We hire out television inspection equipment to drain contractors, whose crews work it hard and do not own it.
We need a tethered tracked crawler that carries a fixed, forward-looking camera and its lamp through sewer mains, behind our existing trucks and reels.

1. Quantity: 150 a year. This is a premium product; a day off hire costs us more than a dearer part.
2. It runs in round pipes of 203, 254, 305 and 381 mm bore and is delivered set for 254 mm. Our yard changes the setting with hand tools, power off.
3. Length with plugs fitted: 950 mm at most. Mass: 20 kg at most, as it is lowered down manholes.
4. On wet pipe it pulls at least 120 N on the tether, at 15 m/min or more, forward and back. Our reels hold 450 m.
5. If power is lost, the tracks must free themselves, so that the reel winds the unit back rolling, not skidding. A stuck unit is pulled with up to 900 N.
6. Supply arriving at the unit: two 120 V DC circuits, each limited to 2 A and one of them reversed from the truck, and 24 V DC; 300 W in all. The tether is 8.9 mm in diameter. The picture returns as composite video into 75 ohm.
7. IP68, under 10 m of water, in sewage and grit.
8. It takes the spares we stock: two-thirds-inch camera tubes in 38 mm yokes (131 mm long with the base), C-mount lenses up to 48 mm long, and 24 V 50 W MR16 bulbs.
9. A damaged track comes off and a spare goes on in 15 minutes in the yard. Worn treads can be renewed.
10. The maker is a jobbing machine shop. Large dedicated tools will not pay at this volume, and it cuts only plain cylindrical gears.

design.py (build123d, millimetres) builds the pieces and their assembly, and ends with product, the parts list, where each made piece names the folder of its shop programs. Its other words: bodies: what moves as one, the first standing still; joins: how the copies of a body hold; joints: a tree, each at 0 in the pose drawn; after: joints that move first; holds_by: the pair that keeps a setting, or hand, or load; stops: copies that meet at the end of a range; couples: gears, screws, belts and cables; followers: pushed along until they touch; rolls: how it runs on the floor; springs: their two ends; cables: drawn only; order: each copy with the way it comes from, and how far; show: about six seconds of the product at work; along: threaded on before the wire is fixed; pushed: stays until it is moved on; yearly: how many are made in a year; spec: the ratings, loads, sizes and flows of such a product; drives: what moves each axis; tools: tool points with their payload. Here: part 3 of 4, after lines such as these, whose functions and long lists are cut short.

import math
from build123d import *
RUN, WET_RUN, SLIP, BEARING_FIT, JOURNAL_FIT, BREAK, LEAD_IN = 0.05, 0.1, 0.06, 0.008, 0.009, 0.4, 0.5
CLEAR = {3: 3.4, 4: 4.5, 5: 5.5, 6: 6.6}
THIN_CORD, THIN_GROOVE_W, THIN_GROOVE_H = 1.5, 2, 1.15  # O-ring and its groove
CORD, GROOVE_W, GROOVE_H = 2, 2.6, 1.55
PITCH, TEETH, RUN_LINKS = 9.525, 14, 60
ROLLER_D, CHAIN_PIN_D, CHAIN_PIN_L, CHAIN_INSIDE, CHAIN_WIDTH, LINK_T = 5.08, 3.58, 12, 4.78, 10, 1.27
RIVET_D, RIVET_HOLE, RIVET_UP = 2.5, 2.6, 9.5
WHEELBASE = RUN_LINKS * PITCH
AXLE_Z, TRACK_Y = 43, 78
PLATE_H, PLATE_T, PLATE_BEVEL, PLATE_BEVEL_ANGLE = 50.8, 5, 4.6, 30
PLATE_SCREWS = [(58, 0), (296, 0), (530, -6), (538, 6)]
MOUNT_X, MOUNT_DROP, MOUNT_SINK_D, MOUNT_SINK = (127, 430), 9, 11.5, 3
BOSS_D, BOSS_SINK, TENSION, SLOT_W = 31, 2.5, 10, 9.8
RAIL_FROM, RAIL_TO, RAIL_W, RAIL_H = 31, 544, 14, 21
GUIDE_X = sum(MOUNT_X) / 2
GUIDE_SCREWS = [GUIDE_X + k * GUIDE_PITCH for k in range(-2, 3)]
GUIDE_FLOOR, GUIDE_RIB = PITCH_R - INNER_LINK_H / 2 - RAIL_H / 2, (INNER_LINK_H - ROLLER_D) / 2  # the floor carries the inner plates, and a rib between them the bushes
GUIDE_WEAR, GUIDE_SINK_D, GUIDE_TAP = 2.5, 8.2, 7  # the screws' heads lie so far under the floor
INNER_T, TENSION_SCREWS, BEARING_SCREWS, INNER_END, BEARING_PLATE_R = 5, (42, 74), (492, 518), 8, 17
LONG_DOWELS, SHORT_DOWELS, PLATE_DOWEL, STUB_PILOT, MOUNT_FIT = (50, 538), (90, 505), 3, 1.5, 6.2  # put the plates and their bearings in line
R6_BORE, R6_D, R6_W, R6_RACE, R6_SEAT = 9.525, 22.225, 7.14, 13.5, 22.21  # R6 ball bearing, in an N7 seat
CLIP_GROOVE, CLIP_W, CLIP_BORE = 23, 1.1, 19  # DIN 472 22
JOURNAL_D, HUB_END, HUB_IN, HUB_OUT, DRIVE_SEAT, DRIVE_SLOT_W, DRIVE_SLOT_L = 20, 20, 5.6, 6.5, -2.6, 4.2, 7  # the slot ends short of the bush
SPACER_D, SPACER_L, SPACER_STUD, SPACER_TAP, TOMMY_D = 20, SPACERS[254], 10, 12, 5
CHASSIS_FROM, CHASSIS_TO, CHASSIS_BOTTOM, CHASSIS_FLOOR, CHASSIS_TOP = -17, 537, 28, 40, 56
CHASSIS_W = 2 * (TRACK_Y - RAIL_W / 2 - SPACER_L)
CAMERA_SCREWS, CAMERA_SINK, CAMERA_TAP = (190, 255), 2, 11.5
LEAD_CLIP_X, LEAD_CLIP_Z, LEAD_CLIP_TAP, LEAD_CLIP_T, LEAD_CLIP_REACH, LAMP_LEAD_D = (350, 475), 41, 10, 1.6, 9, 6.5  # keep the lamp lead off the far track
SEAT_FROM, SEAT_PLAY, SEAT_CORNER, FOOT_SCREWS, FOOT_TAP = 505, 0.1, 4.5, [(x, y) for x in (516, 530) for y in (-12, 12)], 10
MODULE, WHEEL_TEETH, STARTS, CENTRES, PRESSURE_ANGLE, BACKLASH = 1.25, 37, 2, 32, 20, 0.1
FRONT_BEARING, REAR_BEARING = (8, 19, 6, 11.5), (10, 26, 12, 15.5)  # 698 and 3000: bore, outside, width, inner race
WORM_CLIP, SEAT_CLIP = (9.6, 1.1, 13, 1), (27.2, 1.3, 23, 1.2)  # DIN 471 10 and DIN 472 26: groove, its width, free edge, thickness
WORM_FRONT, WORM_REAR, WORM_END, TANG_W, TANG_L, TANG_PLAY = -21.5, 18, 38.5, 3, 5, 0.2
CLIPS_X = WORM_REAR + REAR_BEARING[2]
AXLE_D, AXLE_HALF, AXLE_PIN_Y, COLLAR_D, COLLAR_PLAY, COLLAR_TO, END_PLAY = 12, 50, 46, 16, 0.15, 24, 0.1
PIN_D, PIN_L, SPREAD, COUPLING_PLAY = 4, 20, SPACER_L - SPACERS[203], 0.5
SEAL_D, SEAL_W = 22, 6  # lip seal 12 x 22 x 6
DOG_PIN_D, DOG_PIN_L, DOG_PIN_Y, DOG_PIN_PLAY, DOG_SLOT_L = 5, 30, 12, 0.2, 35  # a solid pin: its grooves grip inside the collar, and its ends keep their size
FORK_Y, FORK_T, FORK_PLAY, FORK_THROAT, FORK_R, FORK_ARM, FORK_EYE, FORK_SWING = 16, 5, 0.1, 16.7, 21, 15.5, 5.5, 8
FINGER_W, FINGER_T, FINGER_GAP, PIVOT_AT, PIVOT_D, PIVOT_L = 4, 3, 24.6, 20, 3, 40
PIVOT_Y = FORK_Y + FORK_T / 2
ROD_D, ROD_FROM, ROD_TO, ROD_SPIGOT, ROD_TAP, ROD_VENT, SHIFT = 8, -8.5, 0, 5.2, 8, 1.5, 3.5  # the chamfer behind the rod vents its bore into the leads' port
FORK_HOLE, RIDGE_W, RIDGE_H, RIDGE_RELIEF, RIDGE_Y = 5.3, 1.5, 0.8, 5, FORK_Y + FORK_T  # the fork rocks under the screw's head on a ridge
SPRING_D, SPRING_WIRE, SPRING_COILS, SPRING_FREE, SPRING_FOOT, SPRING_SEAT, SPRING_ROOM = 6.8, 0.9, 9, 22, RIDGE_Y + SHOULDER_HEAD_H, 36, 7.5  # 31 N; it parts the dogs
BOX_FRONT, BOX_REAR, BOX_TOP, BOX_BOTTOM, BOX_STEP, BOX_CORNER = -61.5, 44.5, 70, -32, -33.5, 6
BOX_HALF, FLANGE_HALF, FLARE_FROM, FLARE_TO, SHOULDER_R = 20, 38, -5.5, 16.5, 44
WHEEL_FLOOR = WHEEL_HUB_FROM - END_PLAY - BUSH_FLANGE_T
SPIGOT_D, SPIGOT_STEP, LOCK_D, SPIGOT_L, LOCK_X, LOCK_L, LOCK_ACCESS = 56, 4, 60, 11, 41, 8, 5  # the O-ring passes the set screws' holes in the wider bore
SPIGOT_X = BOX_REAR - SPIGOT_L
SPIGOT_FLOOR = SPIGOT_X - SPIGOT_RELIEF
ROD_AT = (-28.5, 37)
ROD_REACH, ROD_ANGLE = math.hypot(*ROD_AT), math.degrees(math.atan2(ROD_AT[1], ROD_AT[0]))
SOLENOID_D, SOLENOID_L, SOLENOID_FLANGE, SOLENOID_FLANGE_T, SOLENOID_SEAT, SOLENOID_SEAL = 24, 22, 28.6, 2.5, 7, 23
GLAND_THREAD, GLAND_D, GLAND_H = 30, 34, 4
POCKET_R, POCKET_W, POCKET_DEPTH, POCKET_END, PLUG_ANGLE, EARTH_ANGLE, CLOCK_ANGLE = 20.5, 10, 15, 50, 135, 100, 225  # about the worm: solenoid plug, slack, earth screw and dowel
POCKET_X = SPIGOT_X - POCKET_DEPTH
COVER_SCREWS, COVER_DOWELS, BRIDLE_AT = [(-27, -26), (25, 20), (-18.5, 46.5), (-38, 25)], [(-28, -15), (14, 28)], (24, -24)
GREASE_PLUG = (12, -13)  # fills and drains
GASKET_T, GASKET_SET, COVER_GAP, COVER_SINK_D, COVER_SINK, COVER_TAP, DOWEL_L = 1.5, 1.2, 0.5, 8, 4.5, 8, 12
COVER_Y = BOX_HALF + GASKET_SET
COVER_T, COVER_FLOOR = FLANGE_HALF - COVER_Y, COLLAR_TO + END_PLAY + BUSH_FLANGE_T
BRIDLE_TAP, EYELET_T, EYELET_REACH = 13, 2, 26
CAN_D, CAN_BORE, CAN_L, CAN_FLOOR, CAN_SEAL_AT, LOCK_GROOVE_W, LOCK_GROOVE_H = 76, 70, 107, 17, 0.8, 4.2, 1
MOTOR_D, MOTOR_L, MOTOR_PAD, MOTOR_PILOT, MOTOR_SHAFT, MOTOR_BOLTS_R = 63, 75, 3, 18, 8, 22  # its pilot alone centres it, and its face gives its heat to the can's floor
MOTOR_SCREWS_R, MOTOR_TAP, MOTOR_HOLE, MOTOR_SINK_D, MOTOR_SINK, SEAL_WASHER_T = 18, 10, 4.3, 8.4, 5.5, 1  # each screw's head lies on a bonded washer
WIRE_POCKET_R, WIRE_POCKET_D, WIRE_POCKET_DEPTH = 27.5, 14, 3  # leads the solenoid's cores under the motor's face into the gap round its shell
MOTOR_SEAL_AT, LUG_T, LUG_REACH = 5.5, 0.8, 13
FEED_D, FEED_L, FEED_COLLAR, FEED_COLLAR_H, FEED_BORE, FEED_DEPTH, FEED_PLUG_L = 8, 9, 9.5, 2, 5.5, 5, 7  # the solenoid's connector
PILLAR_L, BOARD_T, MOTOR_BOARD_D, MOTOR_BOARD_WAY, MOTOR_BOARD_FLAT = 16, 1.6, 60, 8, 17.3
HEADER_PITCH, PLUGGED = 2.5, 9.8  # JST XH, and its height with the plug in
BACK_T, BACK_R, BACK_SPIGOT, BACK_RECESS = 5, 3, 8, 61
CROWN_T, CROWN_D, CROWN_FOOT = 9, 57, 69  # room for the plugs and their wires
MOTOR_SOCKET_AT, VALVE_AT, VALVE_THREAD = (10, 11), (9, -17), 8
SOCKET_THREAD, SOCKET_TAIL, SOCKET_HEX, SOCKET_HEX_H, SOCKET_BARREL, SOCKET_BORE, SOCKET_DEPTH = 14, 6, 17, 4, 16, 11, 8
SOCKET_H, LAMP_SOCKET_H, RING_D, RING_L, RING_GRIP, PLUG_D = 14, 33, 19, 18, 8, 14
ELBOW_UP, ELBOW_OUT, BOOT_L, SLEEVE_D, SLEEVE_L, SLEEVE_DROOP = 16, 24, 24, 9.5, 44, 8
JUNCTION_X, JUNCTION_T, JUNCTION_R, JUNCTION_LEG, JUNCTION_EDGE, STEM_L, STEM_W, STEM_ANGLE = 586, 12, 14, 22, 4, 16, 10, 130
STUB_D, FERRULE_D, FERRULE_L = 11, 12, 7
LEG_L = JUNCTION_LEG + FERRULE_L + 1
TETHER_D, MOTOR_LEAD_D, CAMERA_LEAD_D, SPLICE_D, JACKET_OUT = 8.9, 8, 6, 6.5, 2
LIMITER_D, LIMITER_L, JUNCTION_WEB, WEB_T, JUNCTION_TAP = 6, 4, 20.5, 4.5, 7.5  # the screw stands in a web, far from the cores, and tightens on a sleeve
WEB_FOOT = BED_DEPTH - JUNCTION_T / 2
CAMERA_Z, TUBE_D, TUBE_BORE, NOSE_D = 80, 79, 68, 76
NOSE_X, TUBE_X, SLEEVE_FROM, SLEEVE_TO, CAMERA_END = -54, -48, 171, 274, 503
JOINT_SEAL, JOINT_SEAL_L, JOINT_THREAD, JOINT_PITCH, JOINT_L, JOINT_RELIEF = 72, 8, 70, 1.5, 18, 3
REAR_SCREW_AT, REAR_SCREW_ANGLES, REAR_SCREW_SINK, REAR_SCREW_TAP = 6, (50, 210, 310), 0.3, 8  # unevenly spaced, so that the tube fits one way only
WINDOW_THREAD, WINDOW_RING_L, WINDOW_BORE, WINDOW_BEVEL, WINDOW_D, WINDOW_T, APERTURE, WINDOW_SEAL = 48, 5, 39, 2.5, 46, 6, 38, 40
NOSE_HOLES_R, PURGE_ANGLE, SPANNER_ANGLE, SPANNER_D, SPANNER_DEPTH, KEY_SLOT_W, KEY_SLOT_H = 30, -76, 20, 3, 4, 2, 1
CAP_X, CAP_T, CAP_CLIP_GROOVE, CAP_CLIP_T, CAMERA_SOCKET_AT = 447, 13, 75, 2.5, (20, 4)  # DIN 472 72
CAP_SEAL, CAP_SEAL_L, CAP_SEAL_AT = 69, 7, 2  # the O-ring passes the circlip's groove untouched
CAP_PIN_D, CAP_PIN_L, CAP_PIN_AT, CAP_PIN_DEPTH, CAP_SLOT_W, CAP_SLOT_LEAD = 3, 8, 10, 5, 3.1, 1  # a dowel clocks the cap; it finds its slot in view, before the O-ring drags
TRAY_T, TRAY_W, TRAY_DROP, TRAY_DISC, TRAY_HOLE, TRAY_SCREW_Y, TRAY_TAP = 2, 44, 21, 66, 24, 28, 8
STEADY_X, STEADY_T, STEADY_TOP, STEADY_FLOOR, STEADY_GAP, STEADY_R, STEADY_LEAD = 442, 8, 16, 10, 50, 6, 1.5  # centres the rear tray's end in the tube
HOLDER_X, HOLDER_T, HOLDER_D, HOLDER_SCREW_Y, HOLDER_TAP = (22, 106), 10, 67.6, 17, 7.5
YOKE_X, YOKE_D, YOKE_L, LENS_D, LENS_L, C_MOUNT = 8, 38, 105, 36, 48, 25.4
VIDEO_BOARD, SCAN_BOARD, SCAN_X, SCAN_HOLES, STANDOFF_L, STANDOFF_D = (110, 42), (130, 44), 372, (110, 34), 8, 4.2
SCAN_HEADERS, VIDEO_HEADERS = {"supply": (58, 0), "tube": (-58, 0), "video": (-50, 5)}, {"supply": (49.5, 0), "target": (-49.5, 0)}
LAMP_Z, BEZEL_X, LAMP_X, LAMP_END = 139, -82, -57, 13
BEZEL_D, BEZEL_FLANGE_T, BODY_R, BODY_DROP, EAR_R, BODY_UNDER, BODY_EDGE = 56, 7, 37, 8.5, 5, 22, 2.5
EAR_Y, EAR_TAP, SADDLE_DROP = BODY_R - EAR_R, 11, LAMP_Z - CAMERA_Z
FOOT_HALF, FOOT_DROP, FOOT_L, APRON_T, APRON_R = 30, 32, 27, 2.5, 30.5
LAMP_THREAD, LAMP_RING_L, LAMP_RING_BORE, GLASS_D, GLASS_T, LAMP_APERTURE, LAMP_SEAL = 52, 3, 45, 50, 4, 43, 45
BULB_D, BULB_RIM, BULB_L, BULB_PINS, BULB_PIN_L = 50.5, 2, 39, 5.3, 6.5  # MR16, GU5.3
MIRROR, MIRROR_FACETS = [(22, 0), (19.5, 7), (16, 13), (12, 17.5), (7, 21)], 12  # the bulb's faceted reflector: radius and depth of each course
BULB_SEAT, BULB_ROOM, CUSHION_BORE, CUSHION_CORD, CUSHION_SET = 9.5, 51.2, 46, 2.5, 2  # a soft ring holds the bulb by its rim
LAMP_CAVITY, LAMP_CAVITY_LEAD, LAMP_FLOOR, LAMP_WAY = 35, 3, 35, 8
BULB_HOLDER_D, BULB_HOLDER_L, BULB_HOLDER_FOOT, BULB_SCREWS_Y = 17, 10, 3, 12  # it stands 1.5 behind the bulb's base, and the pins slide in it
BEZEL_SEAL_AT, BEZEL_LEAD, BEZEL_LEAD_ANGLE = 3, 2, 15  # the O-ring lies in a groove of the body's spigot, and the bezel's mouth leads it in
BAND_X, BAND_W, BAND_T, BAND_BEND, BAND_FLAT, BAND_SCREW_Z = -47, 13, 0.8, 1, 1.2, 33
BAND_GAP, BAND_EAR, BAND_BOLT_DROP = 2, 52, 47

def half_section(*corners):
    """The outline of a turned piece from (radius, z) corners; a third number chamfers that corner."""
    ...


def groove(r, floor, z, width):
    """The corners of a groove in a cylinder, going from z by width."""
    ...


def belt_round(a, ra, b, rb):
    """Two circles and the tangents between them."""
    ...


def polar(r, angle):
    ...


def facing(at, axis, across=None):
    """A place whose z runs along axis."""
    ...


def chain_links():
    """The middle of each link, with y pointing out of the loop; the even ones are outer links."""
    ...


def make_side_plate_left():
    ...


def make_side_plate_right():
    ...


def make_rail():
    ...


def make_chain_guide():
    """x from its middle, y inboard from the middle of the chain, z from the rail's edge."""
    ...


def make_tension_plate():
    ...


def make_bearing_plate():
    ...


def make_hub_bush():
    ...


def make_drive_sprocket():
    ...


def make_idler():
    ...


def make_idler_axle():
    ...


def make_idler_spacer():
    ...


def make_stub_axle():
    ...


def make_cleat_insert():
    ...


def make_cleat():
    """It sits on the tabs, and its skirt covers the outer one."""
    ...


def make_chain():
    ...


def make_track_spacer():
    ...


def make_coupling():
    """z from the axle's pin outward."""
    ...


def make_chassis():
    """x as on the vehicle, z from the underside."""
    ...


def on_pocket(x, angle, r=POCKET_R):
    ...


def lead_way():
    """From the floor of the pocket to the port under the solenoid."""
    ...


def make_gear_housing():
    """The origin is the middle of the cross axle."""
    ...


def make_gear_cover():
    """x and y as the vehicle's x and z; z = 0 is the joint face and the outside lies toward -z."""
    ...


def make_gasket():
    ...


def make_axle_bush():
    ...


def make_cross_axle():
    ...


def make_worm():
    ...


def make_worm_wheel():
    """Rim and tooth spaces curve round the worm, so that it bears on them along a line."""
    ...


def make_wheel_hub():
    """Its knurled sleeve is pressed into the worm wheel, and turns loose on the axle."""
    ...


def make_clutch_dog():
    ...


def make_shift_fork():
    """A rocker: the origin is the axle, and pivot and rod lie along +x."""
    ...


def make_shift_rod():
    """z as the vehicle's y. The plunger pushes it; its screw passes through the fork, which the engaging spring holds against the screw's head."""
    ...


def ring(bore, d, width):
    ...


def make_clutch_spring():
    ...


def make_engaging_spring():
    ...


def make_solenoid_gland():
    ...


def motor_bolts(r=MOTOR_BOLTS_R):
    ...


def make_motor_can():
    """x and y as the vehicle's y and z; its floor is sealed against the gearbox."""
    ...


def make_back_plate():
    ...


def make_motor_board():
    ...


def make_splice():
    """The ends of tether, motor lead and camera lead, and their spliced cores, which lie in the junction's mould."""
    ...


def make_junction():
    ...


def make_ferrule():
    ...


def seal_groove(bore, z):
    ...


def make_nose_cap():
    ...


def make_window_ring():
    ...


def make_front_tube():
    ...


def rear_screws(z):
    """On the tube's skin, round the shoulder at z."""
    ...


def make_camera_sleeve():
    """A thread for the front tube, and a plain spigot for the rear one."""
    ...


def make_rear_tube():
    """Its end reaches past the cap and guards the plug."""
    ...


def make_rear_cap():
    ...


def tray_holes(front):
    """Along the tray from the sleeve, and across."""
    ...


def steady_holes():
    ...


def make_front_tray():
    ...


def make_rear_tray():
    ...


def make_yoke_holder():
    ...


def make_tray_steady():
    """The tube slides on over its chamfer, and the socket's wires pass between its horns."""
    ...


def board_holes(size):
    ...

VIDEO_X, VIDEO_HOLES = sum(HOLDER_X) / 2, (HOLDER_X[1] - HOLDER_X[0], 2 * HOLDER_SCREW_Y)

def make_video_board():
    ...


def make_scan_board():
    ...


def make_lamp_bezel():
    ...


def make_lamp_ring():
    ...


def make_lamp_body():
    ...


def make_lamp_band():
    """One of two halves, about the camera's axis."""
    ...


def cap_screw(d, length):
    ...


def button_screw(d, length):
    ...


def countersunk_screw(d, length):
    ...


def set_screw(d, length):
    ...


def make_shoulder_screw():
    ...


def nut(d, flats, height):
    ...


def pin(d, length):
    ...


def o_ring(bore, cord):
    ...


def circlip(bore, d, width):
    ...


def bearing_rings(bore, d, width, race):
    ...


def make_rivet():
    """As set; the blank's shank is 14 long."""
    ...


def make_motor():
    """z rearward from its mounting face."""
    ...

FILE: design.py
def make_motor_rotor():
    shaft, end = (MOTOR_SHAFT - RUN) / 2, WORM_END - SPIGOT_X - CAN_FLOOR + 0.5
    with BuildPart() as rotor:
        revolve(half_section((0, end), (shaft, end), *groove(shaft, 20, 12, 50), (shaft, 67), (0, 67)), Axis.Z)
        with BuildSketch(Plane.XY.offset(end)):
            Circle(shaft)
            Rectangle(MOTOR_SHAFT, TANG_W, mode=Mode.INTERSECT)
        extrude(amount=-TANG_L)
    return rotor.part


def make_solenoid():
    """z outward from its flange."""
    with BuildPart() as solenoid:
        revolve(half_section((2.05, 0), (SOLENOID_FLANGE / 2, 0), (SOLENOID_FLANGE / 2, SOLENOID_FLANGE_T), (SOLENOID_D / 2, SOLENOID_FLANGE_T), (SOLENOID_D / 2, SOLENOID_L, 3), (0, SOLENOID_L),
                             (0, 15 + SHIFT), (6.05, 15 + SHIFT), (6.05, SOLENOID_FLANGE_T), (2.05, SOLENOID_FLANGE_T)), Axis.Z)
        revolve(seal_groove(SOLENOID_SEAL, 0), Axis.Z, mode=Mode.SUBTRACT)
    return solenoid.part


def make_plunger():
    """Pulled in against the pole; its plain tip pushes the rod."""
    tip = SOLENOID_SEAT - BOX_HALF - ROD_FROM
    with BuildPart() as plunger:
        revolve(half_section((0, tip), (2, tip, 0.3), (2, SOLENOID_FLANGE_T), (6, SOLENOID_FLANGE_T), (6, 15), (0, 15)), Axis.Z)
    return plunger.part


def make_pillar():
    with BuildPart() as pillar:
        add(nut(4, 7, PILLAR_L))
        revolve(half_section((0, -7), (2, -7, BREAK), (2, 3), (0, 3)), Axis.Z)
    return pillar.part


def make_lead_clip():
    """z out from the wall; the loop lies toward +y."""
    r = (LAMP_LEAD_D + LEAD_CLIP_T) / 2
    with BuildPart() as clip:
        with BuildSketch(Plane.YZ):
            with Locations((LEAD_CLIP_REACH, 0)):
                Rectangle(1.5 * LEAD_CLIP_REACH, LEAD_CLIP_T, align=(Align.MAX, Align.MIN))
            with Locations((LEAD_CLIP_REACH, r)):
                Circle(r)
                Circle(LAMP_LEAD_D / 2, mode=Mode.SUBTRACT)
        extrude(amount=5, both=True)
        Hole(CLEAR[4] / 2)
    return clip.part


def make_feed_socket():
    """z out from the can's face."""
    with BuildPart() as socket:
        revolve(half_section((0, -FEED_L), (FEED_D / 2 + 0.02, -FEED_L, BREAK), (FEED_D / 2 + 0.02, 0), (FEED_COLLAR / 2, 0), (FEED_COLLAR / 2, FEED_COLLAR_H), (0, FEED_COLLAR_H)), Axis.Z)
        with Locations((0, 0, FEED_COLLAR_H)):
            Hole(FEED_BORE / 2, FEED_DEPTH)
        with Locations((FEED_BORE / 2, 0, FEED_COLLAR_H)):  # key
            Box(1, 1, FEED_DEPTH, align=(Align.CENTER, Align.CENTER, Align.MAX))
    return socket.part


def make_feed_plug():
    """z from the socket's mouth."""
    with BuildPart() as plug:
        revolve(half_section((0, -FEED_DEPTH), (FEED_BORE / 2, -FEED_DEPTH, 0.3), (FEED_BORE / 2, 0), (FEED_D / 2, 0), (FEED_D / 2, FEED_PLUG_L, 1), (0, FEED_PLUG_L)), Axis.Z)
        with Locations((FEED_BORE / 2, 0, 0)):
            Box(1.1, 1.1, FEED_DEPTH, align=(Align.CENTER, Align.CENTER, Align.MAX), mode=Mode.SUBTRACT)
    return plug.part


def make_earth_lug():
    with BuildPart() as lug:
        with BuildSketch():
            add(belt_round((0, 0), 4, (7, 0), 1.5))
            Circle(4.3 / 2, mode=Mode.SUBTRACT)
        extrude(amount=LUG_T)
        with BuildSketch(Plane.YZ.offset(7)):
            with Locations((0, 1.7)):
                Circle(1.6)
        extrude(amount=LUG_REACH - 7)
    return lug.part


def make_socket(height):
    with BuildPart() as socket:
        add(nut(SOCKET_BORE, SOCKET_HEX, SOCKET_HEX_H))
        revolve(half_section((0, -SOCKET_TAIL), (SOCKET_THREAD / 2, -SOCKET_TAIL, 0.6), (SOCKET_THREAD / 2, 0), (SOCKET_BARREL / 2, 0), (SOCKET_BARREL / 2, height, 0.5), (SOCKET_BORE / 2, height),
                             (SOCKET_BORE / 2, height - SOCKET_DEPTH), (0, height - SOCKET_DEPTH)), Axis.Z)
        with Locations((SOCKET_BORE / 2, 0, height)):  # key
            Box(2, 1.5, SOCKET_DEPTH, align=(Align.CENTER, Align.CENTER, Align.MAX))
    return socket.part

def make_plug(kind):
    """z from the socket's mouth."""
    nose = (SOCKET_BORE - 0.1) / 2
    with BuildPart() as plug:
        end = {"lamp": [(PLUG_D / 2, BOOT_L - 12), (SLEEVE_D / 2, BOOT_L), (0, BOOT_L)], "camera": [(PLUG_D / 2, ELBOW_UP + 4, 2), (0, ELBOW_UP + 4)], "motor": [(PLUG_D / 2, ELBOW_UP + 6, 2), (0, ELBOW_UP + 6)]}[kind]
        revolve(half_section((0, -SOCKET_DEPTH), (nose, -SOCKET_DEPTH, 0.5), (nose, 0), (SOCKET_BARREL / 2 - 0.2, 0), (SOCKET_BARREL / 2 - 0.2, 2), (PLUG_D / 2, 2), *end), Axis.Z)
        with Locations((SOCKET_BORE / 2, 0, 0)):
            Box(2.2, 1.6, SOCKET_DEPTH, align=(Align.CENTER, Align.CENTER, Align.MAX), mode=Mode.SUBTRACT)
        if kind == "lamp":
            with Locations(Location((0, 0, BOOT_L - 3), (SLEEVE_DROOP, 0, 0))):
                Cylinder(SLEEVE_D / 2, SLEEVE_L, align=(Align.CENTER, Align.CENTER, Align.MIN))
        if kind == "motor":
            with Locations(facing((0, 0, ELBOW_UP), (0, 1, 0))):
                Cone(SLEEVE_D / 2 + 0.5, SLEEVE_D / 2 - 0.5, ELBOW_OUT / 2, align=(Align.CENTER, Align.CENTER, Align.MIN))
    return plug.part


def make_plug_ring():
    with BuildPart() as nut_ring:
        revolve(half_section((SOCKET_BARREL / 2, -RING_GRIP), (RING_D / 2, -RING_GRIP, 0.5), (RING_D / 2, RING_L - RING_GRIP, 1.5), (PLUG_D / 2 + 0.05, RING_L - RING_GRIP), (PLUG_D / 2 + 0.05, 2), (SOCKET_BARREL / 2, 2)), Axis.Z)
    return nut_ring.part


def make_air_valve():
    with BuildPart() as valve:
        add(nut(4, 11, 4))
        revolve(half_section((0, -6), (VALVE_THREAD / 2, -6, 0.6), (VALVE_THREAD / 2, 6), (5, 6), (5, 16, 1), (0, 16)), Axis.Z)
    return valve.part


def make_eyelet():
    with BuildPart() as eyelet:
        with BuildSketch():
            add(belt_round((0, 0), 6.5, (12, 0), 3))
            Circle(6.35 / 2, mode=Mode.SUBTRACT)
        extrude(amount=EYELET_T)
        with BuildSketch(Plane.YZ.offset(10)):
            with Locations((0, 3.1)):
                Circle(3)
        extrude(amount=EYELET_REACH - 10)
    return eyelet.part


def make_glass(d, thickness):
    with BuildPart() as glass:
        revolve(half_section((0, 0), (d / 2 - 0.15, 0, 0.3), (d / 2 - 0.15, thickness, 0.3), (0, thickness)), Axis.Z)
    return glass.part


def make_lens():
    """z from its C-mount shoulder."""
    with BuildPart() as lens:
        revolve(half_section((0, -LENS_L), (8, 0.6 - LENS_L), (15, 2.5 - LENS_L), (16.5, -LENS_L), (LENS_D / 2, -LENS_L), *groove(LENS_D / 2, 16, -34, 4), *groove(LENS_D / 2, 16, -18, 4), (LENS_D / 2, -4), (15, 0),
                             (C_MOUNT / 2, 0), (C_MOUNT / 2, 4), (0, 4)), Axis.Z)
    return lens.part


YOKE_TAIL = YOKE_L + 26


def make_pickup_tube():
    r = (YOKE_D - 0.1) / 2
    with BuildPart() as tube:
        revolve(half_section((0, 12), (C_MOUNT / 2, 12), (C_MOUNT / 2, 0), (r, 0, 0.5), (r, YOKE_L, 1), *groove(11, 9, YOKE_L, 14)[1:], (11, YOKE_TAIL, 1), (0, YOKE_TAIL)), Axis.Z)
    return tube.part


def make_bulb():
    """z from its rim."""
    with BuildPart() as bulb:
        revolve(half_section((0, 0), (BULB_D / 2, 0), (BULB_D / 2, BULB_RIM), (22.8, BULB_RIM), (21, 8), (18.5, 14), (14, 20), (8, 25), (7, BULB_L), (0, BULB_L)), Axis.Z)
        for r, z in MIRROR:
            with BuildSketch(Plane.XY.offset(z)):
                RegularPolygon(r, MIRROR_FACETS)
        loft(ruled=True, mode=Mode.SUBTRACT)
        revolve(half_section((0, 5), (2.5, 6), (4, 9), (4, MIRROR[-1][1]), (0, MIRROR[-1][1])), Axis.Z)  # capsule
        with BuildSketch(Plane.XY.offset(BULB_L)):
            with Locations((0, -BULB_PINS / 2), (0, BULB_PINS / 2)):
                Circle(0.8)
        extrude(amount=BULB_PIN_L)
    return bulb.part


def make_bulb_holder():
    """z forward from its foot."""
    with BuildPart() as holder:
        with BuildSketch():
            SlotCenterToCenter(2 * BULB_SCREWS_Y, 8)
            with Locations((-BULB_SCREWS_Y, 0), (BULB_SCREWS_Y, 0)):
                Circle(CLEAR[3] / 2, mode=Mode.SUBTRACT)
        extrude(amount=BULB_HOLDER_FOOT)
        Cylinder(BULB_HOLDER_D / 2, BULB_HOLDER_L, align=(Align.CENTER, Align.CENTER, Align.MIN))
        with Locations((0, -BULB_PINS / 2, BULB_HOLDER_L), (0, BULB_PINS / 2, BULB_HOLDER_L)):
            Hole(0.8, BULB_PIN_L + 0.5)
    return holder.part


# Where the groups stand
X, Y, Z = (1, 0, 0), (0, 1, 0), (0, 0, 1)
FORWARD, NEAR, DOWN = (-1, 0, 0), (0, -1, 0), (0, 0, -1)
WORM_Z = AXLE_Z + CENTRES
CAN_X = WHEELBASE + SPIGOT_X
BACK_X = CAN_X + CAN_L
MOTOR_BOARD_X = CAN_X + CAN_FLOOR + MOTOR_L
ROD_X, ROD_Z = WHEELBASE + ROD_AT[0], AXLE_Z + ROD_AT[1]
ROD_WAY, PIVOT_WAY = [(x, 0, z) for x, z in (polar(1, ROD_ANGLE), polar(1, ROD_ANGLE - 90))]
PIVOT = Vector(WHEELBASE, PIVOT_Y, AXLE_Z) + Vector(ROD_WAY) * PIVOT_AT
JUNCTION_Z = AXLE_Z + BOX_TOP - WEB_FOOT
SCAN_Z = CAMERA_Z - TRAY_DROP - TRAY_T + STANDOFF_L
LUG_WAY = EARTH_ANGLE - 90 - math.degrees(math.asin(LUG_REACH / 2 / POCKET_R))
SIDES = (-1, 1)

if __name__ == "__main__":
    tracks = [facing((0, side * TRACK_Y, AXLE_Z), (0, side, 0), X) for side in SIDES]
    rears = [track * Pos(WHEELBASE, 0) for track in tracks]
    flip = Rot(180, 0, 0)
    upright = [tracks[0], tracks[1] * flip]
    cleats = [track * link for track in tracks for link in chain_links()[::2]]
    guides = [track * facing((GUIDE_X, edge * RAIL_H / 2, 0), (0, edge, 0), (edge, 0, 0)) for track in tracks for edge in SIDES]
    inner_face, outer_face = -RAIL_W / 2 - INNER_T, RAIL_W / 2 + PLATE_T
    mounts = [facing((x, side * CHASSIS_W / 2, AXLE_Z - MOUNT_DROP), (0, side, 0)) for side in SIDES for x in MOUNT_X]
    clips = [facing((x, CHASSIS_W / 2, LEAD_CLIP_Z), Y, FORWARD) for x in LEAD_CLIP_X]
    couplings = [facing((WHEELBASE, side * AXLE_PIN_Y, AXLE_Z), (0, side, 0), X) for side in SIDES]
    across_pin = Rot(90, 0, 0) * Pos(0, 0, -PIN_L / 2)
    gearbox = Pos(WHEELBASE, 0, AXLE_Z)
    on_axle = lambda y: facing((WHEELBASE, y, AXLE_Z), Y, Z)
    on_box = lambda x, y, z, way: gearbox * facing((x, y, z), way, X)
    on_worm = lambda x: facing((WHEELBASE + x, 0, WORM_Z), X, DOWN)
    on_rod = lambda y, way: facing((ROD_X, y, ROD_Z), way, X)
    motor = lambda x: facing((x, 0, WORM_Z), X, Y)
    camera = lambda x: facing((x, 0, CAMERA_Z), X, Y)
    lamp = lambda x: facing((x, 0, LAMP_Z), X, Y)
    seats = [track * Pos(0, 0, -R6_W / 2) for track in tracks] + [rear * Pos(0, 0, DRIVE_SEAT) for rear in rears]
    trays = [facing((SLEEVE_FROM - JOINT_L, 0, CAMERA_Z), Z, FORWARD), facing((SLEEVE_TO + JOINT_L, 0, CAMERA_Z), Z, X)]
    sockets = [motor(BACK_X + CROWN_T) * Pos(*MOTOR_SOCKET_AT), camera(CAP_X + CAP_T) * Pos(*CAMERA_SOCKET_AT), lamp(LAMP_END)]
    plugs = [socket * Pos(0, 0, height) for socket, height in zip(sockets, (SOCKET_H, SOCKET_H, LAMP_SOCKET_H))]
    bands = [camera(BAND_X + BAND_W / 2) * Rot(0, turn, 0) for turn in (180, 0)]
    eyelets = [on_box(BRIDLE_AT[0], side * FLANGE_HALF, BRIDLE_AT[1], (0, side, 0)) for side in SIDES]
    sealed = [motor(BACK_X + CROWN_T) * Pos(x, y) for x, y in motor_bolts()[::2]] + [motor(CAN_X + MOTOR_SINK) * Pos(x, y) * flip for x, y in motor_bolts(MOTOR_SCREWS_R)]
    feed = motor(CAN_X) * Pos(*polar(POCKET_R, PLUG_ANGLE)) * flip
    earths = [motor(MOTOR_BOARD_X) * Pos(*motor_bolts()[3]), motor(WHEELBASE + POCKET_X) * Pos(*polar(POCKET_R, EARTH_ANGLE)) * Rot(0, 0, LUG_WAY)]
    junction = Pos(JUNCTION_X, 0, JUNCTION_Z)
    joint_seal = 2.5 + GROOVE_W / 2
    face_seal = THIN_GROOVE_H - THIN_CORD / 2

    rail, guide, chain, cleat, insert, rivet = make_rail(), make_chain_guide(), make_chain(), make_cleat(), make_cleat_insert(), make_rivet()
    tension_plate, bearing_plate, hub_bush, sprocket, idler = make_tension_plate(), make_bearing_plate(), make_hub_bush(), make_drive_sprocket(), make_idler()
    idler_axle, idler_spacer, stub_axle, spacer, coupling = make_idler_axle(), make_idler_spacer(), make_stub_axle(), make_track_spacer(), make_coupling()
    axle_bush, ferrule, holder, band, pillar = make_axle_bush(), make_ferrule(), make_yoke_holder(), make_lamp_band(), make_pillar()
    socket, plug_ring, eyelet = make_socket(SOCKET_H), make_plug_ring(), make_eyelet()
    r6_inner, r6_outer = bearing_rings(R6_BORE, R6_D, R6_W, R6_RACE)
    front_inner, front_outer = bearing_rings(*FRONT_BEARING)
    rear_inner, rear_outer = bearing_rings(*REAR_BEARING)
    bearing_clip, lip_seal, drive_pin, dowel = circlip(CLIP_BORE, CLIP_GROOVE, 1), ring(AXLE_D - 0.3, SEAL_D, SEAL_W), pin(PIN_D, PIN_L), pin(PIN_D, DOWEL_L)
    plate_screw, guide_screw, tube_screw, motor_screw = countersunk_screw(4, 12), countersunk_screw(3, 10), countersunk_screw(4, 10), cap_screw(4, 20)
    inner_screw, track_screw, camera_screw, foot_screw = button_screw(5, 16), button_screw(6, 25), button_screw(6, 20), button_screw(5, 20)
    tray_screw, board_screw, back_screw = button_screw(3, 8), button_screw(3, 6), button_screw(4, 12)
    cover_screw, bezel_screw, lock_screw = cap_screw(4, 20), cap_screw(4, 16), set_screw(4, 10)
    idler_washer, idler_nut, seal_washer, standoff = ring(8.4, 16, 1.6), nut(8, 13, 9.2), ring(4.1, 8, SEAL_WASHER_T), ring(3, STANDOFF_D, STANDOFF_L)
    joint_ring, stud, lead_clip, clip_screw = o_ring(69, CORD), set_screw(6, 2 * SPACER_STUD), make_lead_clip(), button_screw(4, 10)
    long_dowel, can_screw, earth_lug, earth_washer, earth_screw = pin(PIN_D, INNER_T + RAIL_W + PLATE_DOWEL), set_screw(4, LOCK_L), make_earth_lug(), ring(4.3, 8, 0.5), button_screw(4, 8)

    assembly = Compound(children=[
        Pos(0, 0, CHASSIS_BOTTOM) * make_chassis(),  # Chassis-1
        *[place * spacer for place in mounts],  # Track spacer
        *[place * Pos(0, 0, SPACER_STUD) * stud for place in mounts],  # Spacer stud
        *[place * lead_clip for place in clips],  # Lead clip
        *[place * Pos(0, 0, LEAD_CLIP_T) * clip_screw for place in clips],  # Clip screw
        *[facing((x, y, CHASSIS_BOTTOM), DOWN) * foot_screw for x, y in FOOT_SCREWS],  # Foot screw
        *[facing((x, 0, CHASSIS_BOTTOM + CAMERA_SINK), DOWN) * camera_screw for x in CAMERA_SCREWS],  # Camera screw

        tracks[0] * Pos(0, 0, RAIL_W / 2) * make_side_plate_left(),  # Side plate left-1
        tracks[1] * Pos(0, 0, RAIL_W / 2) * make_side_plate_right(),  # Side plate right-1
        *[place * rail for place in upright],  # Rail
        *[place * guide for place in guides],  # Chain guide
        *[place * Pos(x - GUIDE_X, 0, GUIDE_FLOOR - GUIDE_WEAR) * guide_screw for place in guides for x in GUIDE_SCREWS],  # Guide screw
        *[track * Pos(x, 0, inner_face) * long_dowel for track in tracks for x in LONG_DOWELS],  # Long dowel
        *[track * Pos(x, 0, inner_face) * dowel for track in tracks for x in SHORT_DOWELS],  # Short dowel
        *[track * Pos(x, -side * y, outer_face) * plate_screw for track, side in zip(tracks, SIDES) for x, y in PLATE_SCREWS + [(WHEELBASE, 0)]],  # Plate screw
        *[place * Pos(0, 0, SPACER_L + RAIL_W + PLATE_T - MOUNT_SINK) * track_screw for place in mounts],  # Track screw
        *[track * Pos(0, 0, inner_face) * tension_plate for track in tracks],  # Tension plate
        *[rear * Pos(0, 0, inner_face) * bearing_plate for rear in rears],  # Bearing plate
        *[track * Pos(x, 0, inner_face) * flip * inner_screw for track in tracks for x in TENSION_SCREWS + BEARING_SCREWS],  # Inner plate screw
        *[rear * Pos(0, 0, -RAIL_W / 2) * hub_bush for rear in rears],  # Hub bush
        *[rear * sprocket for rear in rears],  # Drive sprocket
        *[rear * stub_axle for rear in rears],  # Stub axle
        *[track * idler for track in tracks],  # Idler
        *[seat * r6_inner for seat in seats],  # Track bearing inner
        *[seat * r6_outer for seat in seats],  # Track bearing outer
        *[seat * Pos(0, 0, R6_W) * bearing_clip for seat in seats],  # Bearing circlip
        *[track * Pos(0, 0, outer_face - BOSS_SINK) * idler_axle for track in tracks],  # Idler axle
        *[track * facing((0, 0, side * R6_W / 2), (0, 0, side)) * idler_spacer for track in tracks for side in SIDES],  # Idler spacer
        *[track * Pos(0, 0, inner_face) * flip * idler_washer for track in tracks],  # Idler washer
        *[track * Pos(0, 0, inner_face - 1.6) * flip * idler_nut for track in tracks],  # Idler nut
        *[track * chain for track in tracks],  # Chain
        *[place * cleat for place in cleats],  # Cleat
        *[place * insert for place in cleats],  # Cleat insert
        *[place * Pos(end * PITCH / 2, RIVET_UP, CHAIN_WIDTH / 2) * rivet for place in cleats for end in SIDES],  # Cleat rivet

        gearbox * make_gear_housing(),  # Gear housing-1
        on_box(0, COVER_Y, 0, NEAR) * make_gear_cover(),  # Gear cover-1
        on_box(0, BOX_HALF + (GASKET_SET + GASKET_T) / 2, 0, NEAR) * make_gasket(),  # Gasket-1
        *[on_box(x, FLANGE_HALF - COVER_SINK, z, Y) * cover_screw for x, z in COVER_SCREWS],  # Cover screw
        *[on_box(x, BOX_HALF - DOWEL_L / 2, z, Y) * dowel for x, z in COVER_DOWELS],  # Cover dowel
        on_box(GREASE_PLUG[0], FLANGE_HALF, GREASE_PLUG[1], Y) * ring(6.1, 10, 1),  # Grease washer-1
        on_box(GREASE_PLUG[0], FLANGE_HALF + 1, GREASE_PLUG[1], Y) * button_screw(6, 12),  # Grease plug-1
        *[on_box(0, y, 0, way) * axle_bush for y, way in ((WHEEL_FLOOR, Y), (COVER_FLOOR, NEAR))],  # Axle bush
        *[on_axle(y) * lip_seal for y in (-BOX_HALF, FLANGE_HALF - SEAL_W)],  # Axle seal
        on_axle(0) * make_cross_axle(),  # Cross axle-1
        *[place * coupling for place in couplings],  # Coupling
        *[place * Location((0, 0, z), turn) * across_pin * drive_pin for z, turn in ((0, 0), (SPREAD, 90)) for place in couplings],  # Drive pin
        facing((WHEELBASE, DOG_PIN_Y, AXLE_Z - DOG_PIN_L / 2), Z) * pin(DOG_PIN_D, DOG_PIN_L),  # Dog pin-1
        on_axle(0) * make_worm_wheel(),  # Worm wheel-1
        on_axle(0) * make_wheel_hub(),  # Wheel hub-1
        on_axle(0) * make_clutch_dog(),  # Clutch dog-1
        facing((WHEELBASE, FORK_Y, AXLE_Z), Y, ROD_WAY) * make_shift_fork(),  # Shift fork-1
        facing(PIVOT, PIVOT_WAY) * Pos(0, 0, -PIVOT_L / 2) * pin(PIVOT_D, PIVOT_L),  # Fork pivot-1
        on_rod(0, Y) * make_shift_rod(),  # Shift rod-1
        on_rod(RIDGE_Y, Y) * make_shoulder_screw(),  # Shift screw-1
        on_rod(ROD_TO, Y) * make_engaging_spring(),  # Engaging spring-1
        on_rod(SPRING_FOOT, Y) * make_clutch_spring(),  # Clutch spring-1
        on_rod(SOLENOID_SEAT - BOX_HALF, NEAR) * make_solenoid(),  # Solenoid-1
        on_rod(SOLENOID_SEAT - BOX_HALF, NEAR) * make_plunger(),  # Solenoid plunger-1
        on_rod(SOLENOID_SEAT - BOX_HALF - face_seal, NEAR) * o_ring(SOLENOID_SEAL, THIN_CORD),  # Solenoid O-ring-1
        on_rod(-BOX_HALF, NEAR) * make_solenoid_gland(),  # Solenoid gland-1
        on_worm(0) * make_worm(),  # Worm-1
        on_worm(WORM_FRONT) * front_inner,  # Front worm bearing inner-1
        on_worm(WORM_FRONT) * front_outer,  # Front worm bearing outer-1
        on_worm(WORM_REAR) * rear_inner,  # Rear worm bearing inner-1
        on_worm(WORM_REAR) * rear_outer,  # Rear worm bearing outer-1
        on_worm(CLIPS_X) * circlip(WORM_CLIP[0], *WORM_CLIP[2:]),  # Worm circlip-1
        on_worm(CLIPS_X) * circlip(SEAT_CLIP[2], SEAT_CLIP[0], SEAT_CLIP[3]),  # Seat circlip-1
        motor(WHEELBASE + SPIGOT_FLOOR - DOWEL_L / 2) * Pos(*polar(POCKET_R, CLOCK_ANGLE)) * dowel,  # Can dowel-1
        *[place * eyelet for place in eyelets],  # Bridle eyelet
        eyelets[0] * Pos(0, 0, EYELET_T) * button_screw(6, 12),  # Near bridle screw-1
        eyelets[1] * Pos(0, 0, EYELET_T) * button_screw(6, 30),  # Far bridle screw-1

        motor(CAN_X) * make_motor_can(),  # Motor can-1
        motor(CAN_X + CAN_SEAL_AT + THIN_GROOVE_W / 2) * o_ring(53.7, THIN_CORD),  # Can O-ring-1
        *[motor(WHEELBASE + LOCK_X) * Rot(0, 0, 90 * k) * facing((LOCK_D / 2 - LOCK_GROOVE_H + LOCK_L, 0, 0), X) * can_screw for k in range(4)],  # Can set screw
        motor(CAN_X + MOTOR_SEAL_AT) * ring(MOTOR_SHAFT - 0.3, SEAL_D, SEAL_W),  # Motor seal-1
        motor(CAN_X + CAN_FLOOR) * make_motor(),  # Motor-1
        on_worm(SPIGOT_X + CAN_FLOOR) * make_motor_rotor(),  # Motor rotor-1
        *[place * Pos(0, 0, SEAL_WASHER_T) * motor_screw for place in sealed[2:]],  # Motor screw
        motor(MOTOR_BOARD_X) * make_motor_board(),  # Motor board-1
        *[motor(MOTOR_BOARD_X + BOARD_T) * Pos(x, y) * pillar for x, y in motor_bolts()[::2]],  # Pillar
        feed * make_feed_socket(),  # Solenoid socket-1
        feed * Pos(0, 0, FEED_COLLAR_H) * make_feed_plug(),  # Solenoid plug-1
        *[place * earth_lug for place in earths],  # Earth lug
        *[place * Pos(0, 0, LUG_T) * earth_washer for place in earths],  # Earth washer
        *[place * Pos(0, 0, LUG_T + 0.5) * earth_screw for place in earths],  # Earth screw
        motor(BACK_X) * make_back_plate(),  # Back plate-1
        motor(BACK_X - 5.5 + GROOVE_W / 2) * o_ring(67, CORD),  # Back plate O-ring-1
        *[place * seal_washer for place in sealed],  # Sealing washer
        *[place * Pos(0, 0, SEAL_WASHER_T) * back_screw for place in sealed[:2]],  # Back plate screw
        motor(BACK_X + CROWN_T) * Pos(*VALVE_AT) * make_air_valve(),  # Air valve-1

        *[place * socket for place in sockets[:2]],  # Bulkhead socket
        sockets[2] * make_socket(LAMP_SOCKET_H),  # Lamp socket-1
        plugs[0] * make_plug("motor"),  # Motor plug-1
        plugs[1] * make_plug("camera"),  # Camera plug-1
        plugs[2] * make_plug("lamp"),  # Lamp plug-1
        plugs[0] * plug_ring,  # Motor plug ring-1
        plugs[1] * plug_ring,  # Camera plug ring-1
        plugs[2] * plug_ring,  # Lamp plug ring-1
        junction * make_junction(),  # Junction-1
        junction * make_splice(),  # Splice-1
        junction * Pos(JUNCTION_R, 0, WEB_FOOT) * ring(4.3, LIMITER_D, LIMITER_L),  # Junction sleeve-1
        junction * Pos(JUNCTION_R, 0, WEB_FOOT + LIMITER_L) * clip_screw,  # Junction screw-1
        *[junction * facing((LEG_L - FERRULE_L, side * JUNCTION_R, 0), X) * ferrule for side in SIDES],  # Ferrule

        camera(SLEEVE_FROM) * make_camera_sleeve(),  # Camera sleeve-1
        camera(TUBE_X) * make_front_tube(),  # Front tube-1
        camera(SLEEVE_TO) * make_rear_tube(),  # Rear tube-1
        *[camera(SLEEVE_TO) * place * Pos(0, 0, -REAR_SCREW_SINK) * tube_screw for place in rear_screws(0)],  # Rear tube screw
        camera(NOSE_X) * make_nose_cap(),  # Nose cap-1
        camera(CAP_X) * make_rear_cap(),  # Rear cap-1
        camera(CAP_X) * facing((JOINT_SEAL / 2 - SLIP - CAP_PIN_DEPTH, 0, CAP_PIN_AT), X) * pin(CAP_PIN_D, CAP_PIN_L),  # Cap dowel-1
        camera(CAP_X + CAP_T) * circlip(66, CAP_CLIP_GROOVE, CAP_CLIP_T),  # Cap circlip-1
        *[camera(x) * joint_ring for x in (TUBE_X + joint_seal, SLEEVE_FROM - joint_seal)],  # Camera O-ring
        camera(SLEEVE_TO + JOINT_L - CAP_SEAL_AT - GROOVE_W / 2) * o_ring(66, CORD),  # Sleeve O-ring-1
        camera(CAP_X + CAP_SEAL_AT + GROOVE_W / 2) * o_ring(66, CORD),  # Cap O-ring-1
        camera(NOSE_X) * make_window_ring(),  # Window ring-1
        camera(NOSE_X + WINDOW_RING_L) * make_glass(WINDOW_D, WINDOW_T),  # Window-1
        camera(NOSE_X + WINDOW_RING_L + WINDOW_T + face_seal) * o_ring(WINDOW_SEAL, THIN_CORD),  # Window O-ring-1
        camera(NOSE_X) * Pos(*polar(NOSE_HOLES_R, PURGE_ANGLE)) * flip * ring(3.1, 6.4, 1),  # Purge washer-1
        camera(NOSE_X - 1) * Pos(*polar(NOSE_HOLES_R, PURGE_ANGLE)) * flip * board_screw,  # Purge screw-1
        trays[0] * make_front_tray(),  # Front tray-1
        trays[1] * make_rear_tray(),  # Rear tray-1
        *[place * facing((TRAY_T, side * TRAY_SCREW_Y, 0), X) * tray_screw for place in trays for side in SIDES],  # Tray screw
        *[camera(x) * holder for x in HOLDER_X],  # Yoke holder
        *[trays[0] * Pos(x, y, -TRAY_DROP - TRAY_T) * flip * tray_screw for x, y in tray_holes(True)],  # Holder screw
        *[facing((x, (YOKE_D - 0.1) / 2 + 10, CAMERA_Z), Y) * lock_screw for x in HOLDER_X],  # Focus screw
        camera(YOKE_X) * make_pickup_tube(),  # Pick-up tube-1
        camera(YOKE_X) * make_lens(),  # Lens-1
        Pos(VIDEO_X, 0, CAMERA_Z + TRAY_DROP) * make_video_board(),  # Video board-1
        *[Pos(VIDEO_X + x, y, CAMERA_Z + TRAY_DROP + BOARD_T) * tray_screw for x, y in board_holes(VIDEO_HOLES)],  # Video board screw
        *[trays[1] * Pos(x, y, -TRAY_DROP - TRAY_T) * standoff for x, y in tray_holes(False)],  # Standoff

        camera(STEADY_X) * make_tray_steady(),  # Tray steady-1
        *[trays[1] * Pos(x, y, -TRAY_DROP - TRAY_T) * flip * tray_screw for x, y in steady_holes()],  # Steady screw
        Pos(SCAN_X, 0, SCAN_Z) * make_scan_board(),  # Scan board-1
        *[Pos(SCAN_X + x, y, SCAN_Z + BOARD_T) * board_screw for x, y in board_holes(SCAN_HOLES)],  # Scan board screw

        lamp(LAMP_X) * make_lamp_body(),  # Lamp body-1
        lamp(BEZEL_X) * make_lamp_bezel(),  # Lamp bezel-1
        lamp(BEZEL_X) * make_lamp_ring(),  # Lamp ring-1
        lamp(BEZEL_X + LAMP_RING_L) * make_glass(GLASS_D, GLASS_T),  # Lamp glass-1
        lamp(BEZEL_X + LAMP_RING_L + GLASS_T + face_seal) * o_ring(LAMP_SEAL, THIN_CORD),  # Lamp glass O-ring-1
        lamp(LAMP_X - BEZEL_SEAL_AT - THIN_GROOVE_W / 2) * o_ring(48.5, THIN_CORD),  # Bezel O-ring-1
        *[lamp(LAMP_X - BEZEL_FLANGE_T) * Pos(side * EAR_Y, -BODY_DROP) * flip * bezel_screw for side in SIDES],  # Bezel screw
        lamp(BEZEL_X + BULB_SEAT) * make_bulb(),  # Bulb-1
        lamp(BEZEL_X + BULB_SEAT + BULB_RIM + CUSHION_SET / 2) * o_ring(CUSHION_BORE, CUSHION_CORD),  # Bulb cushion-1
        lamp(LAMP_X + LAMP_FLOOR) * flip * make_bulb_holder(),  # Bulb holder-1
        *[lamp(LAMP_X + LAMP_FLOOR - BULB_HOLDER_FOOT) * Pos(side * BULB_SCREWS_Y, 0) * flip * tray_screw for side in SIDES],  # Bulb holder screw
        *[place * band for place in bands],  # Lamp band
        *[place * facing((FOOT_HALF + BAND_T, BAND_SCREW_Z, 0), X) * board_screw for place in bands],  # Band screw
        bands[0] * facing((BAND_GAP + BAND_T, -BAND_BOLT_DROP, 0), X) * cap_screw(4, 12),  # Band bolt-1
        bands[1] * facing((BAND_GAP + BAND_T, -BAND_BOLT_DROP, 0), X) * nut(4, 7, 3.2),  # Band nut-1
    ])


def made(folder, material, finish, **more):
    return {"folder": folder, "material": material, "finish": finish, **more}


def bought(name, finish="stainless steel", **more):
    return {"bought": name, "finish": finish, **more}


def thread(male, d, pitch, start, end, at=(0, 0)):
    return {"male": male, "d": d, "pitch": pitch, "from": [*at, start], "to": [*at, end]}


def copies(name, first, last=None):
    return [f"{name}-{k}" for k in range(first, (last or first) + 1)]


def put(names, way=None, travel=40, **more):
    return {"put": [names] if isinstance(names, str) else names, **({"from": list(way), "travel": travel} if way else {}), **more}


def group(name, *steps):
    return {"group": name, "steps": list(steps)}


ALUMINIUM, STAINLESS, SHEET, BRONZE = "aluminium 6061-T6", "stainless steel 303", "stainless steel 304", "phosphor bronze"
GREY, DARK, BLACK, LIGHT, BRIGHT = "#66686a anodised", "#4a4c4e anodised", "#26272a anodised", "#c9cacb anodised", "stainless steel"
CLEATS = (TEETH + 2 * RUN_LINKS) // 2
MOTOR = ("rare-earth permanent-magnet DC motor 120 V, 63 x 75, pilot 18, four M4 on 36 in front and on 44 behind: "
         "0.3 N m at 0.8 A continuously, 0.76 N m and 186 W at 2 A for a minute")
SOLENOID = "sealed push solenoid 120 V with a flat pole, 3.5 mm, 60 ohm for pulse and hold: pulls in with 35 N at 2 A for 0.1 s, rising to 50 N at 2.4 mm; holds 75 N when closed at 0.3 A"
THRUST_BEARING = "double-row angular contact ball bearing 3000-2RS, 10 x 26 x 12"
TRACK_BEARING = "ball bearing R6-2RS C3 stainless, 9.525 x 22.225 x 7.14"
PLUGS = {"Motor plug": "six-pin moulded elbow plug with locking ring, 250 V 5 A", "Camera plug": "six-pin moulded plug with lamp outlet and locking ring, 250 V 5 A",
         "Lamp plug": "two-pin moulded plug with strain sleeve and locking ring, 250 V 5 A"}


def joint_thread(male, z, way):
    return thread(male, JOINT_THREAD, JOINT_PITCH, z + way * (JOINT_SEAL_L + (JOINT_RELIEF - 0.5) * male), z + way * JOINT_L)


def socket_threads(height):
    return [thread(True, SOCKET_THREAD, 1, 0, -SOCKET_TAIL), thread(True, SOCKET_BARREL, 1, height, height - RING_GRIP - 1)]


def track_steps(n):
    """Track unit n: 1 on the near side, 2 on the far side."""
    side = SIDES[n - 1]
    out, inward = (0, side, 0), (0, -side, 0)
    some = lambda name, count, first=1, last=None: copies(name, (n - 1) * count + first, (n - 1) * count + (last or count))
    cleats, ways = [], {}
    for cleat, insert, link in zip(some("Cleat", CLEATS), some("Cleat insert", CLEATS), chain_links()[::2]):
        way = (round(link.y_axis.direction.X, 3), 0, round(-side * link.y_axis.direction.Y, 3))
        cleats.append(group(cleat.lower(), put(insert), put(cleat, way, 20)))
        ways.setdefault(way, []).append(f"@{cleat.lower()}")
    wheel = lambda name, k: [put(f"{name}-{n}"), put([f"Track bearing outer-{k}", f"Track bearing inner-{k}"], out), put(f"Bearing circlip-{k}", out)]
    return [
        *cleats,
        group(f"idler {n}", *wheel("Idler", n)),
        group(f"sprocket {n}", *wheel("Drive sprocket", n + 2), put(f"Stub axle-{n}", out)),
        group(f"track {n}", put(f"Rail-{n}"), put(some("Long dowel", 2) + some("Short dowel", 2), inward),
              put(some("Chain guide", 2, 1, 1), (0, 0, side)), put(some("Guide screw", 10, 1, 5), (0, 0, side)),
              put(some("Chain guide", 2, 2), (0, 0, -side)), put(some("Guide screw", 10, 6), (0, 0, -side)),
              put([f"Tension plate-{n}", f"Bearing plate-{n}"], inward), put(some("Inner plate screw", 4), inward), put(f"Hub bush-{n}", out),
              put(f"@sprocket {n}", out), put(some("Idler spacer", 2, 1, 1), out), put(f"@idler {n}", out), put(some("Idler spacer", 2, 2), out),
              put(f"Chain-{n}", in_place="wound"), *[put(names, way, 20) for way, names in ways.items()], put(some("Cleat rivet", 2 * CLEATS), out, 20),
              put(("Side plate left-1", "Side plate right-1")[n - 1], out), put(some("Plate screw", 5), out),
              put(f"Idler axle-{n}", out, 50), put(f"Idler washer-{n}", inward), put(f"Idler nut-{n}", inward)),
        put(f"@track {n}", out, 60), put(some("Track screw", 2), out),
    ]


def cable(d, *points, finish="black rubber"):
    return {"d": d, "finish": finish, "through": [["frame", [round(v, 1) for v in point], list(way)] for point, way in points]}


def twin(d, apart, colours, *points):
    """Two cores side by side."""
    return [cable(d, *[(Vector(point) + Vector(apart) * side / 2, way) for point, way in points], finish=f"{colour} plastic") for side, colour in zip(SIDES, colours)]


LEG_END = JUNCTION_X + LEG_L + JACKET_OUT
STEM_WAY = (*[round(v, 2) for v in polar(1, STEM_ANGLE)], 0)
STEM_END = Vector(JUNCTION_X, 0, JUNCTION_Z) + Vector(*polar(STEM_L + JACKET_OUT, STEM_ANGLE))
CAMERA_PLUG = (CAP_X + CAP_T + SOCKET_H + ELBOW_UP + 4, CAMERA_SOCKET_AT[0], CAMERA_Z + CAMERA_SOCKET_AT[1])
LAMP_PLUG = (LAMP_END + LAMP_SOCKET_H + BOOT_L - 3 + polar(SLEEVE_L, -SLEEVE_DROOP)[0], 0, LAMP_Z + polar(SLEEVE_L, -SLEEVE_DROOP)[1])
MOTOR_PLUG = (BACK_X + CROWN_T + SOCKET_H + ELBOW_UP, MOTOR_SOCKET_AT[0], WORM_Z + MOTOR_SOCKET_AT[1] + ELBOW_OUT / 2)
MOTOR_PLUGS_X, VIDEO_PLUGS_Z = MOTOR_BOARD_X + BOARD_T + PLUGGED, CAMERA_Z + TRAY_DROP + BOARD_T + 2.5
TARGET = (polar(YOKE_D / 2, 40)[0], CAMERA_Z + polar(YOKE_D / 2, 40)[1])
on_motor = lambda point: (Vector(point).X, WORM_Z + Vector(point).Y)
in_can = lambda rise, y, z: (MOTOR_PLUGS_X + rise, *on_motor((y, z)))
in_pocket = lambda rise, angle, r: on_pocket(POCKET_X + rise, angle, r) + Vector(WHEELBASE, 0, AXLE_Z)
round_pocket = lambda angle, way: (0, *[round(v, 2) for v in polar(way, angle + 90)])
outward = lambda angle, way: (0, *[round(v, 2) for v in polar(way, angle)])
SOCKET_RISE, IN_GAP = BACK_X + CROWN_T - SOCKET_TAIL - MOTOR_PLUGS_X, (MOTOR_D + CAN_BORE) / 4
WAY_FROM, WAY_TO = [point + Vector(WHEELBASE, 0, AXLE_Z) for point in lead_way()]
WAY = [round(v, 2) for v in (WAY_TO - WAY_FROM).normalized()]
on_plug_line = lambda x, r: (x, *on_motor(polar(r, PLUG_ANGLE)))
CAN_RUN = [(on_plug_line(CAN_X + FEED_L, POCKET_R), X), *[(on_plug_line(CAN_X + CAN_FLOOR - WIRE_POCKET_DEPTH / 2, WIRE_POCKET_R + k * 2), outward(PLUG_ANGLE, 1)) for k in SIDES],
           *[(on_plug_line(x, IN_GAP), X) for x in (CAN_X + CAN_FLOOR + 2.5, MOTOR_BOARD_X - 2)], (on_plug_line(MOTOR_PLUGS_X - 4, BACK_RECESS / 2 - 2), X)]
on_scan = lambda header, pins=0: (SCAN_X + SCAN_HEADERS[header][0], SCAN_HEADERS[header][1] + pins * HEADER_PITCH, SCAN_Z + BOARD_T + PLUGGED)
service_loop = lambda y: [((420, y, 103), FORWARD), ((335, y, 105), FORWARD), ((326, y, 96), DOWN), ((335, y, 87), X), ((420, y - 9, 87), X)]
CAMERA_SOCKET = (CAP_X + CAP_T - SOCKET_TAIL, *CAMERA_PLUG[1:])
VIDEO_RUN = [((306, 6, 87), FORWARD), ((220, 6, 72), FORWARD), ((154, 2, 88), (-1, 0, 0.3)), ((138, 0, 97), (-1, 0, 0.7)), ((VIDEO_X + VIDEO_BOARD[0] / 2, 0, VIDEO_PLUGS_Z), FORWARD)]
IN_CLIP, GRIP, GRIP_WAY = (CHASSIS_W / 2 + (LAMP_LEAD_D + LEAD_CLIP_T) / 2, LEAD_CLIP_Z + LEAD_CLIP_REACH), Vector(1010, -195, 5.5), (0.8, -0.6, 0)
TETHER_PLUG, TETHER_PLUG_L = Vector(905, -112, 11), 70
BRIDLE_END = (WHEELBASE + BRIDLE_AT[0] + EYELET_REACH, FLANGE_HALF + 3.1, AXLE_Z + BRIDLE_AT[1])

product = {
    "name": "Tracked sewer inspection crawler",
    "yearly": 150,
    "pieces": {
        "Chassis": made("chassis", "brass C360", "#4a4c4e paint"),
        "Track spacer": made("track_spacer", "brass C360", "brass"),
        "Side plate left": made("side_plate_left", ALUMINIUM, GREY),
        "Side plate right": made("side_plate_right", ALUMINIUM, GREY),
        "Rail": made("rail", ALUMINIUM, DARK),
        "Chain guide": made("chain_guide", "HDPE", "black plastic"),
        "Tension plate": made("tension_plate", SHEET, BRIGHT),
        "Bearing plate": made("bearing_plate", SHEET, BRIGHT),
        "Hub bush": made("hub_bush", BRONZE, "bronze"),
        "Drive sprocket": made("drive_sprocket", STAINLESS, BRIGHT),
        "Stub axle": made("stub_axle", STAINLESS, BRIGHT),
        "Idler": made("idler", STAINLESS, BRIGHT),
        "Idler axle": made("idler_axle", STAINLESS, BRIGHT),
        "Idler spacer": made("idler_spacer", STAINLESS, BRIGHT),
        "Cleat": made("cleat", "rubber NBR", "black rubber"),
        "Cleat insert": made("cleat_insert", "sintered stainless steel", "#4b4b4b stainless steel"),
        "Gear housing": made("gear_housing", ALUMINIUM, GREY),
        "Gear cover": made("gear_cover", ALUMINIUM, GREY),
        "Gasket": made("gasket", "rubber NBR", "black rubber"),
        "Axle bush": made("axle_bush", BRONZE, "bronze"),
        "Cross axle": made("cross_axle", "stainless steel 420", BRIGHT),
        "Coupling": made("coupling", STAINLESS, BRIGHT),
        "Worm": made("worm", "alloy steel 42CrMo4", "steel"),
        "Wheel hub": made("wheel_hub", BRONZE, "bronze"),
        "Clutch dog": made("clutch_dog", "alloy steel 42CrMo4", "steel"),
        "Shift fork": made("shift_fork", BRONZE, "bronze"),
        "Shift rod": made("shift_rod", STAINLESS, BRIGHT),
        "Clutch spring": made("clutch_spring", "stainless steel 304", BRIGHT),
        "Engaging spring": made("engaging_spring", "stainless steel 304", BRIGHT),
        "Solenoid gland": made("solenoid_gland", STAINLESS, BRIGHT, threads=[thread(True, GLAND_THREAD, 1, -1.2, SOLENOID_FLANGE_T - SOLENOID_SEAT)]),
        "Motor can": made("motor_can", ALUMINIUM, "#a9aaab anodised"),
        "Back plate": made("back_plate", ALUMINIUM, "#a9aaab anodised"),
        "Motor board": made("motor_board", "FR4", "green"),
        "Junction": made("junction", "rubber CR", "black rubber"),
        "Ferrule": made("ferrule", SHEET, BRIGHT),
        "Camera sleeve": made("camera_sleeve", ALUMINIUM, DARK, threads=[joint_thread(True, 0, -1)]),
        "Front tube": made("front_tube", ALUMINIUM, DARK, threads=[joint_thread(False, 0, 1), joint_thread(False, SLEEVE_FROM - TUBE_X, -1)]),
        "Rear tube": made("rear_tube", ALUMINIUM, DARK),
        "Nose cap": made("nose_cap", ALUMINIUM, BLACK, threads=[joint_thread(True, TUBE_X - NOSE_X, 1), thread(False, WINDOW_THREAD, 1, 0, WINDOW_RING_L)]),
        "Window ring": made("window_ring", STAINLESS, BRIGHT, threads=[thread(True, WINDOW_THREAD, 1, 0, WINDOW_RING_L)]),
        "Rear cap": made("rear_cap", ALUMINIUM, BLACK),
        "Front tray": made("front_tray", "aluminium 5052-H32", "aluminium"),
        "Rear tray": made("rear_tray", "aluminium 5052-H32", "aluminium"),
        "Yoke holder": made("yoke_holder", "acetal (POM)", "white plastic"),
        "Tray steady": made("tray_steady", "acetal (POM)", "white plastic"),
        "Video board": made("video_board", "FR4", "green"),
        "Scan board": made("scan_board", "FR4", "green"),
        "Lamp body": made("lamp_body", ALUMINIUM, LIGHT),
        "Lamp bezel": made("lamp_bezel", ALUMINIUM, LIGHT, threads=[thread(False, LAMP_THREAD, 1, 0, LAMP_RING_L)]),
        "Lamp ring": made("lamp_ring", ALUMINIUM, LIGHT, threads=[thread(True, LAMP_THREAD, 1, 0, LAMP_RING_L)]),
        "Lamp band": made("lamp_band", SHEET, "polished stainless steel", flexible=True),

        "Chain": bought("roller chain ANSI 35 stainless, 134 pitches with a connecting link, M-2 tabs on the outer links", "#4b4b4b stainless steel", material="stainless steel 304", grams=700),
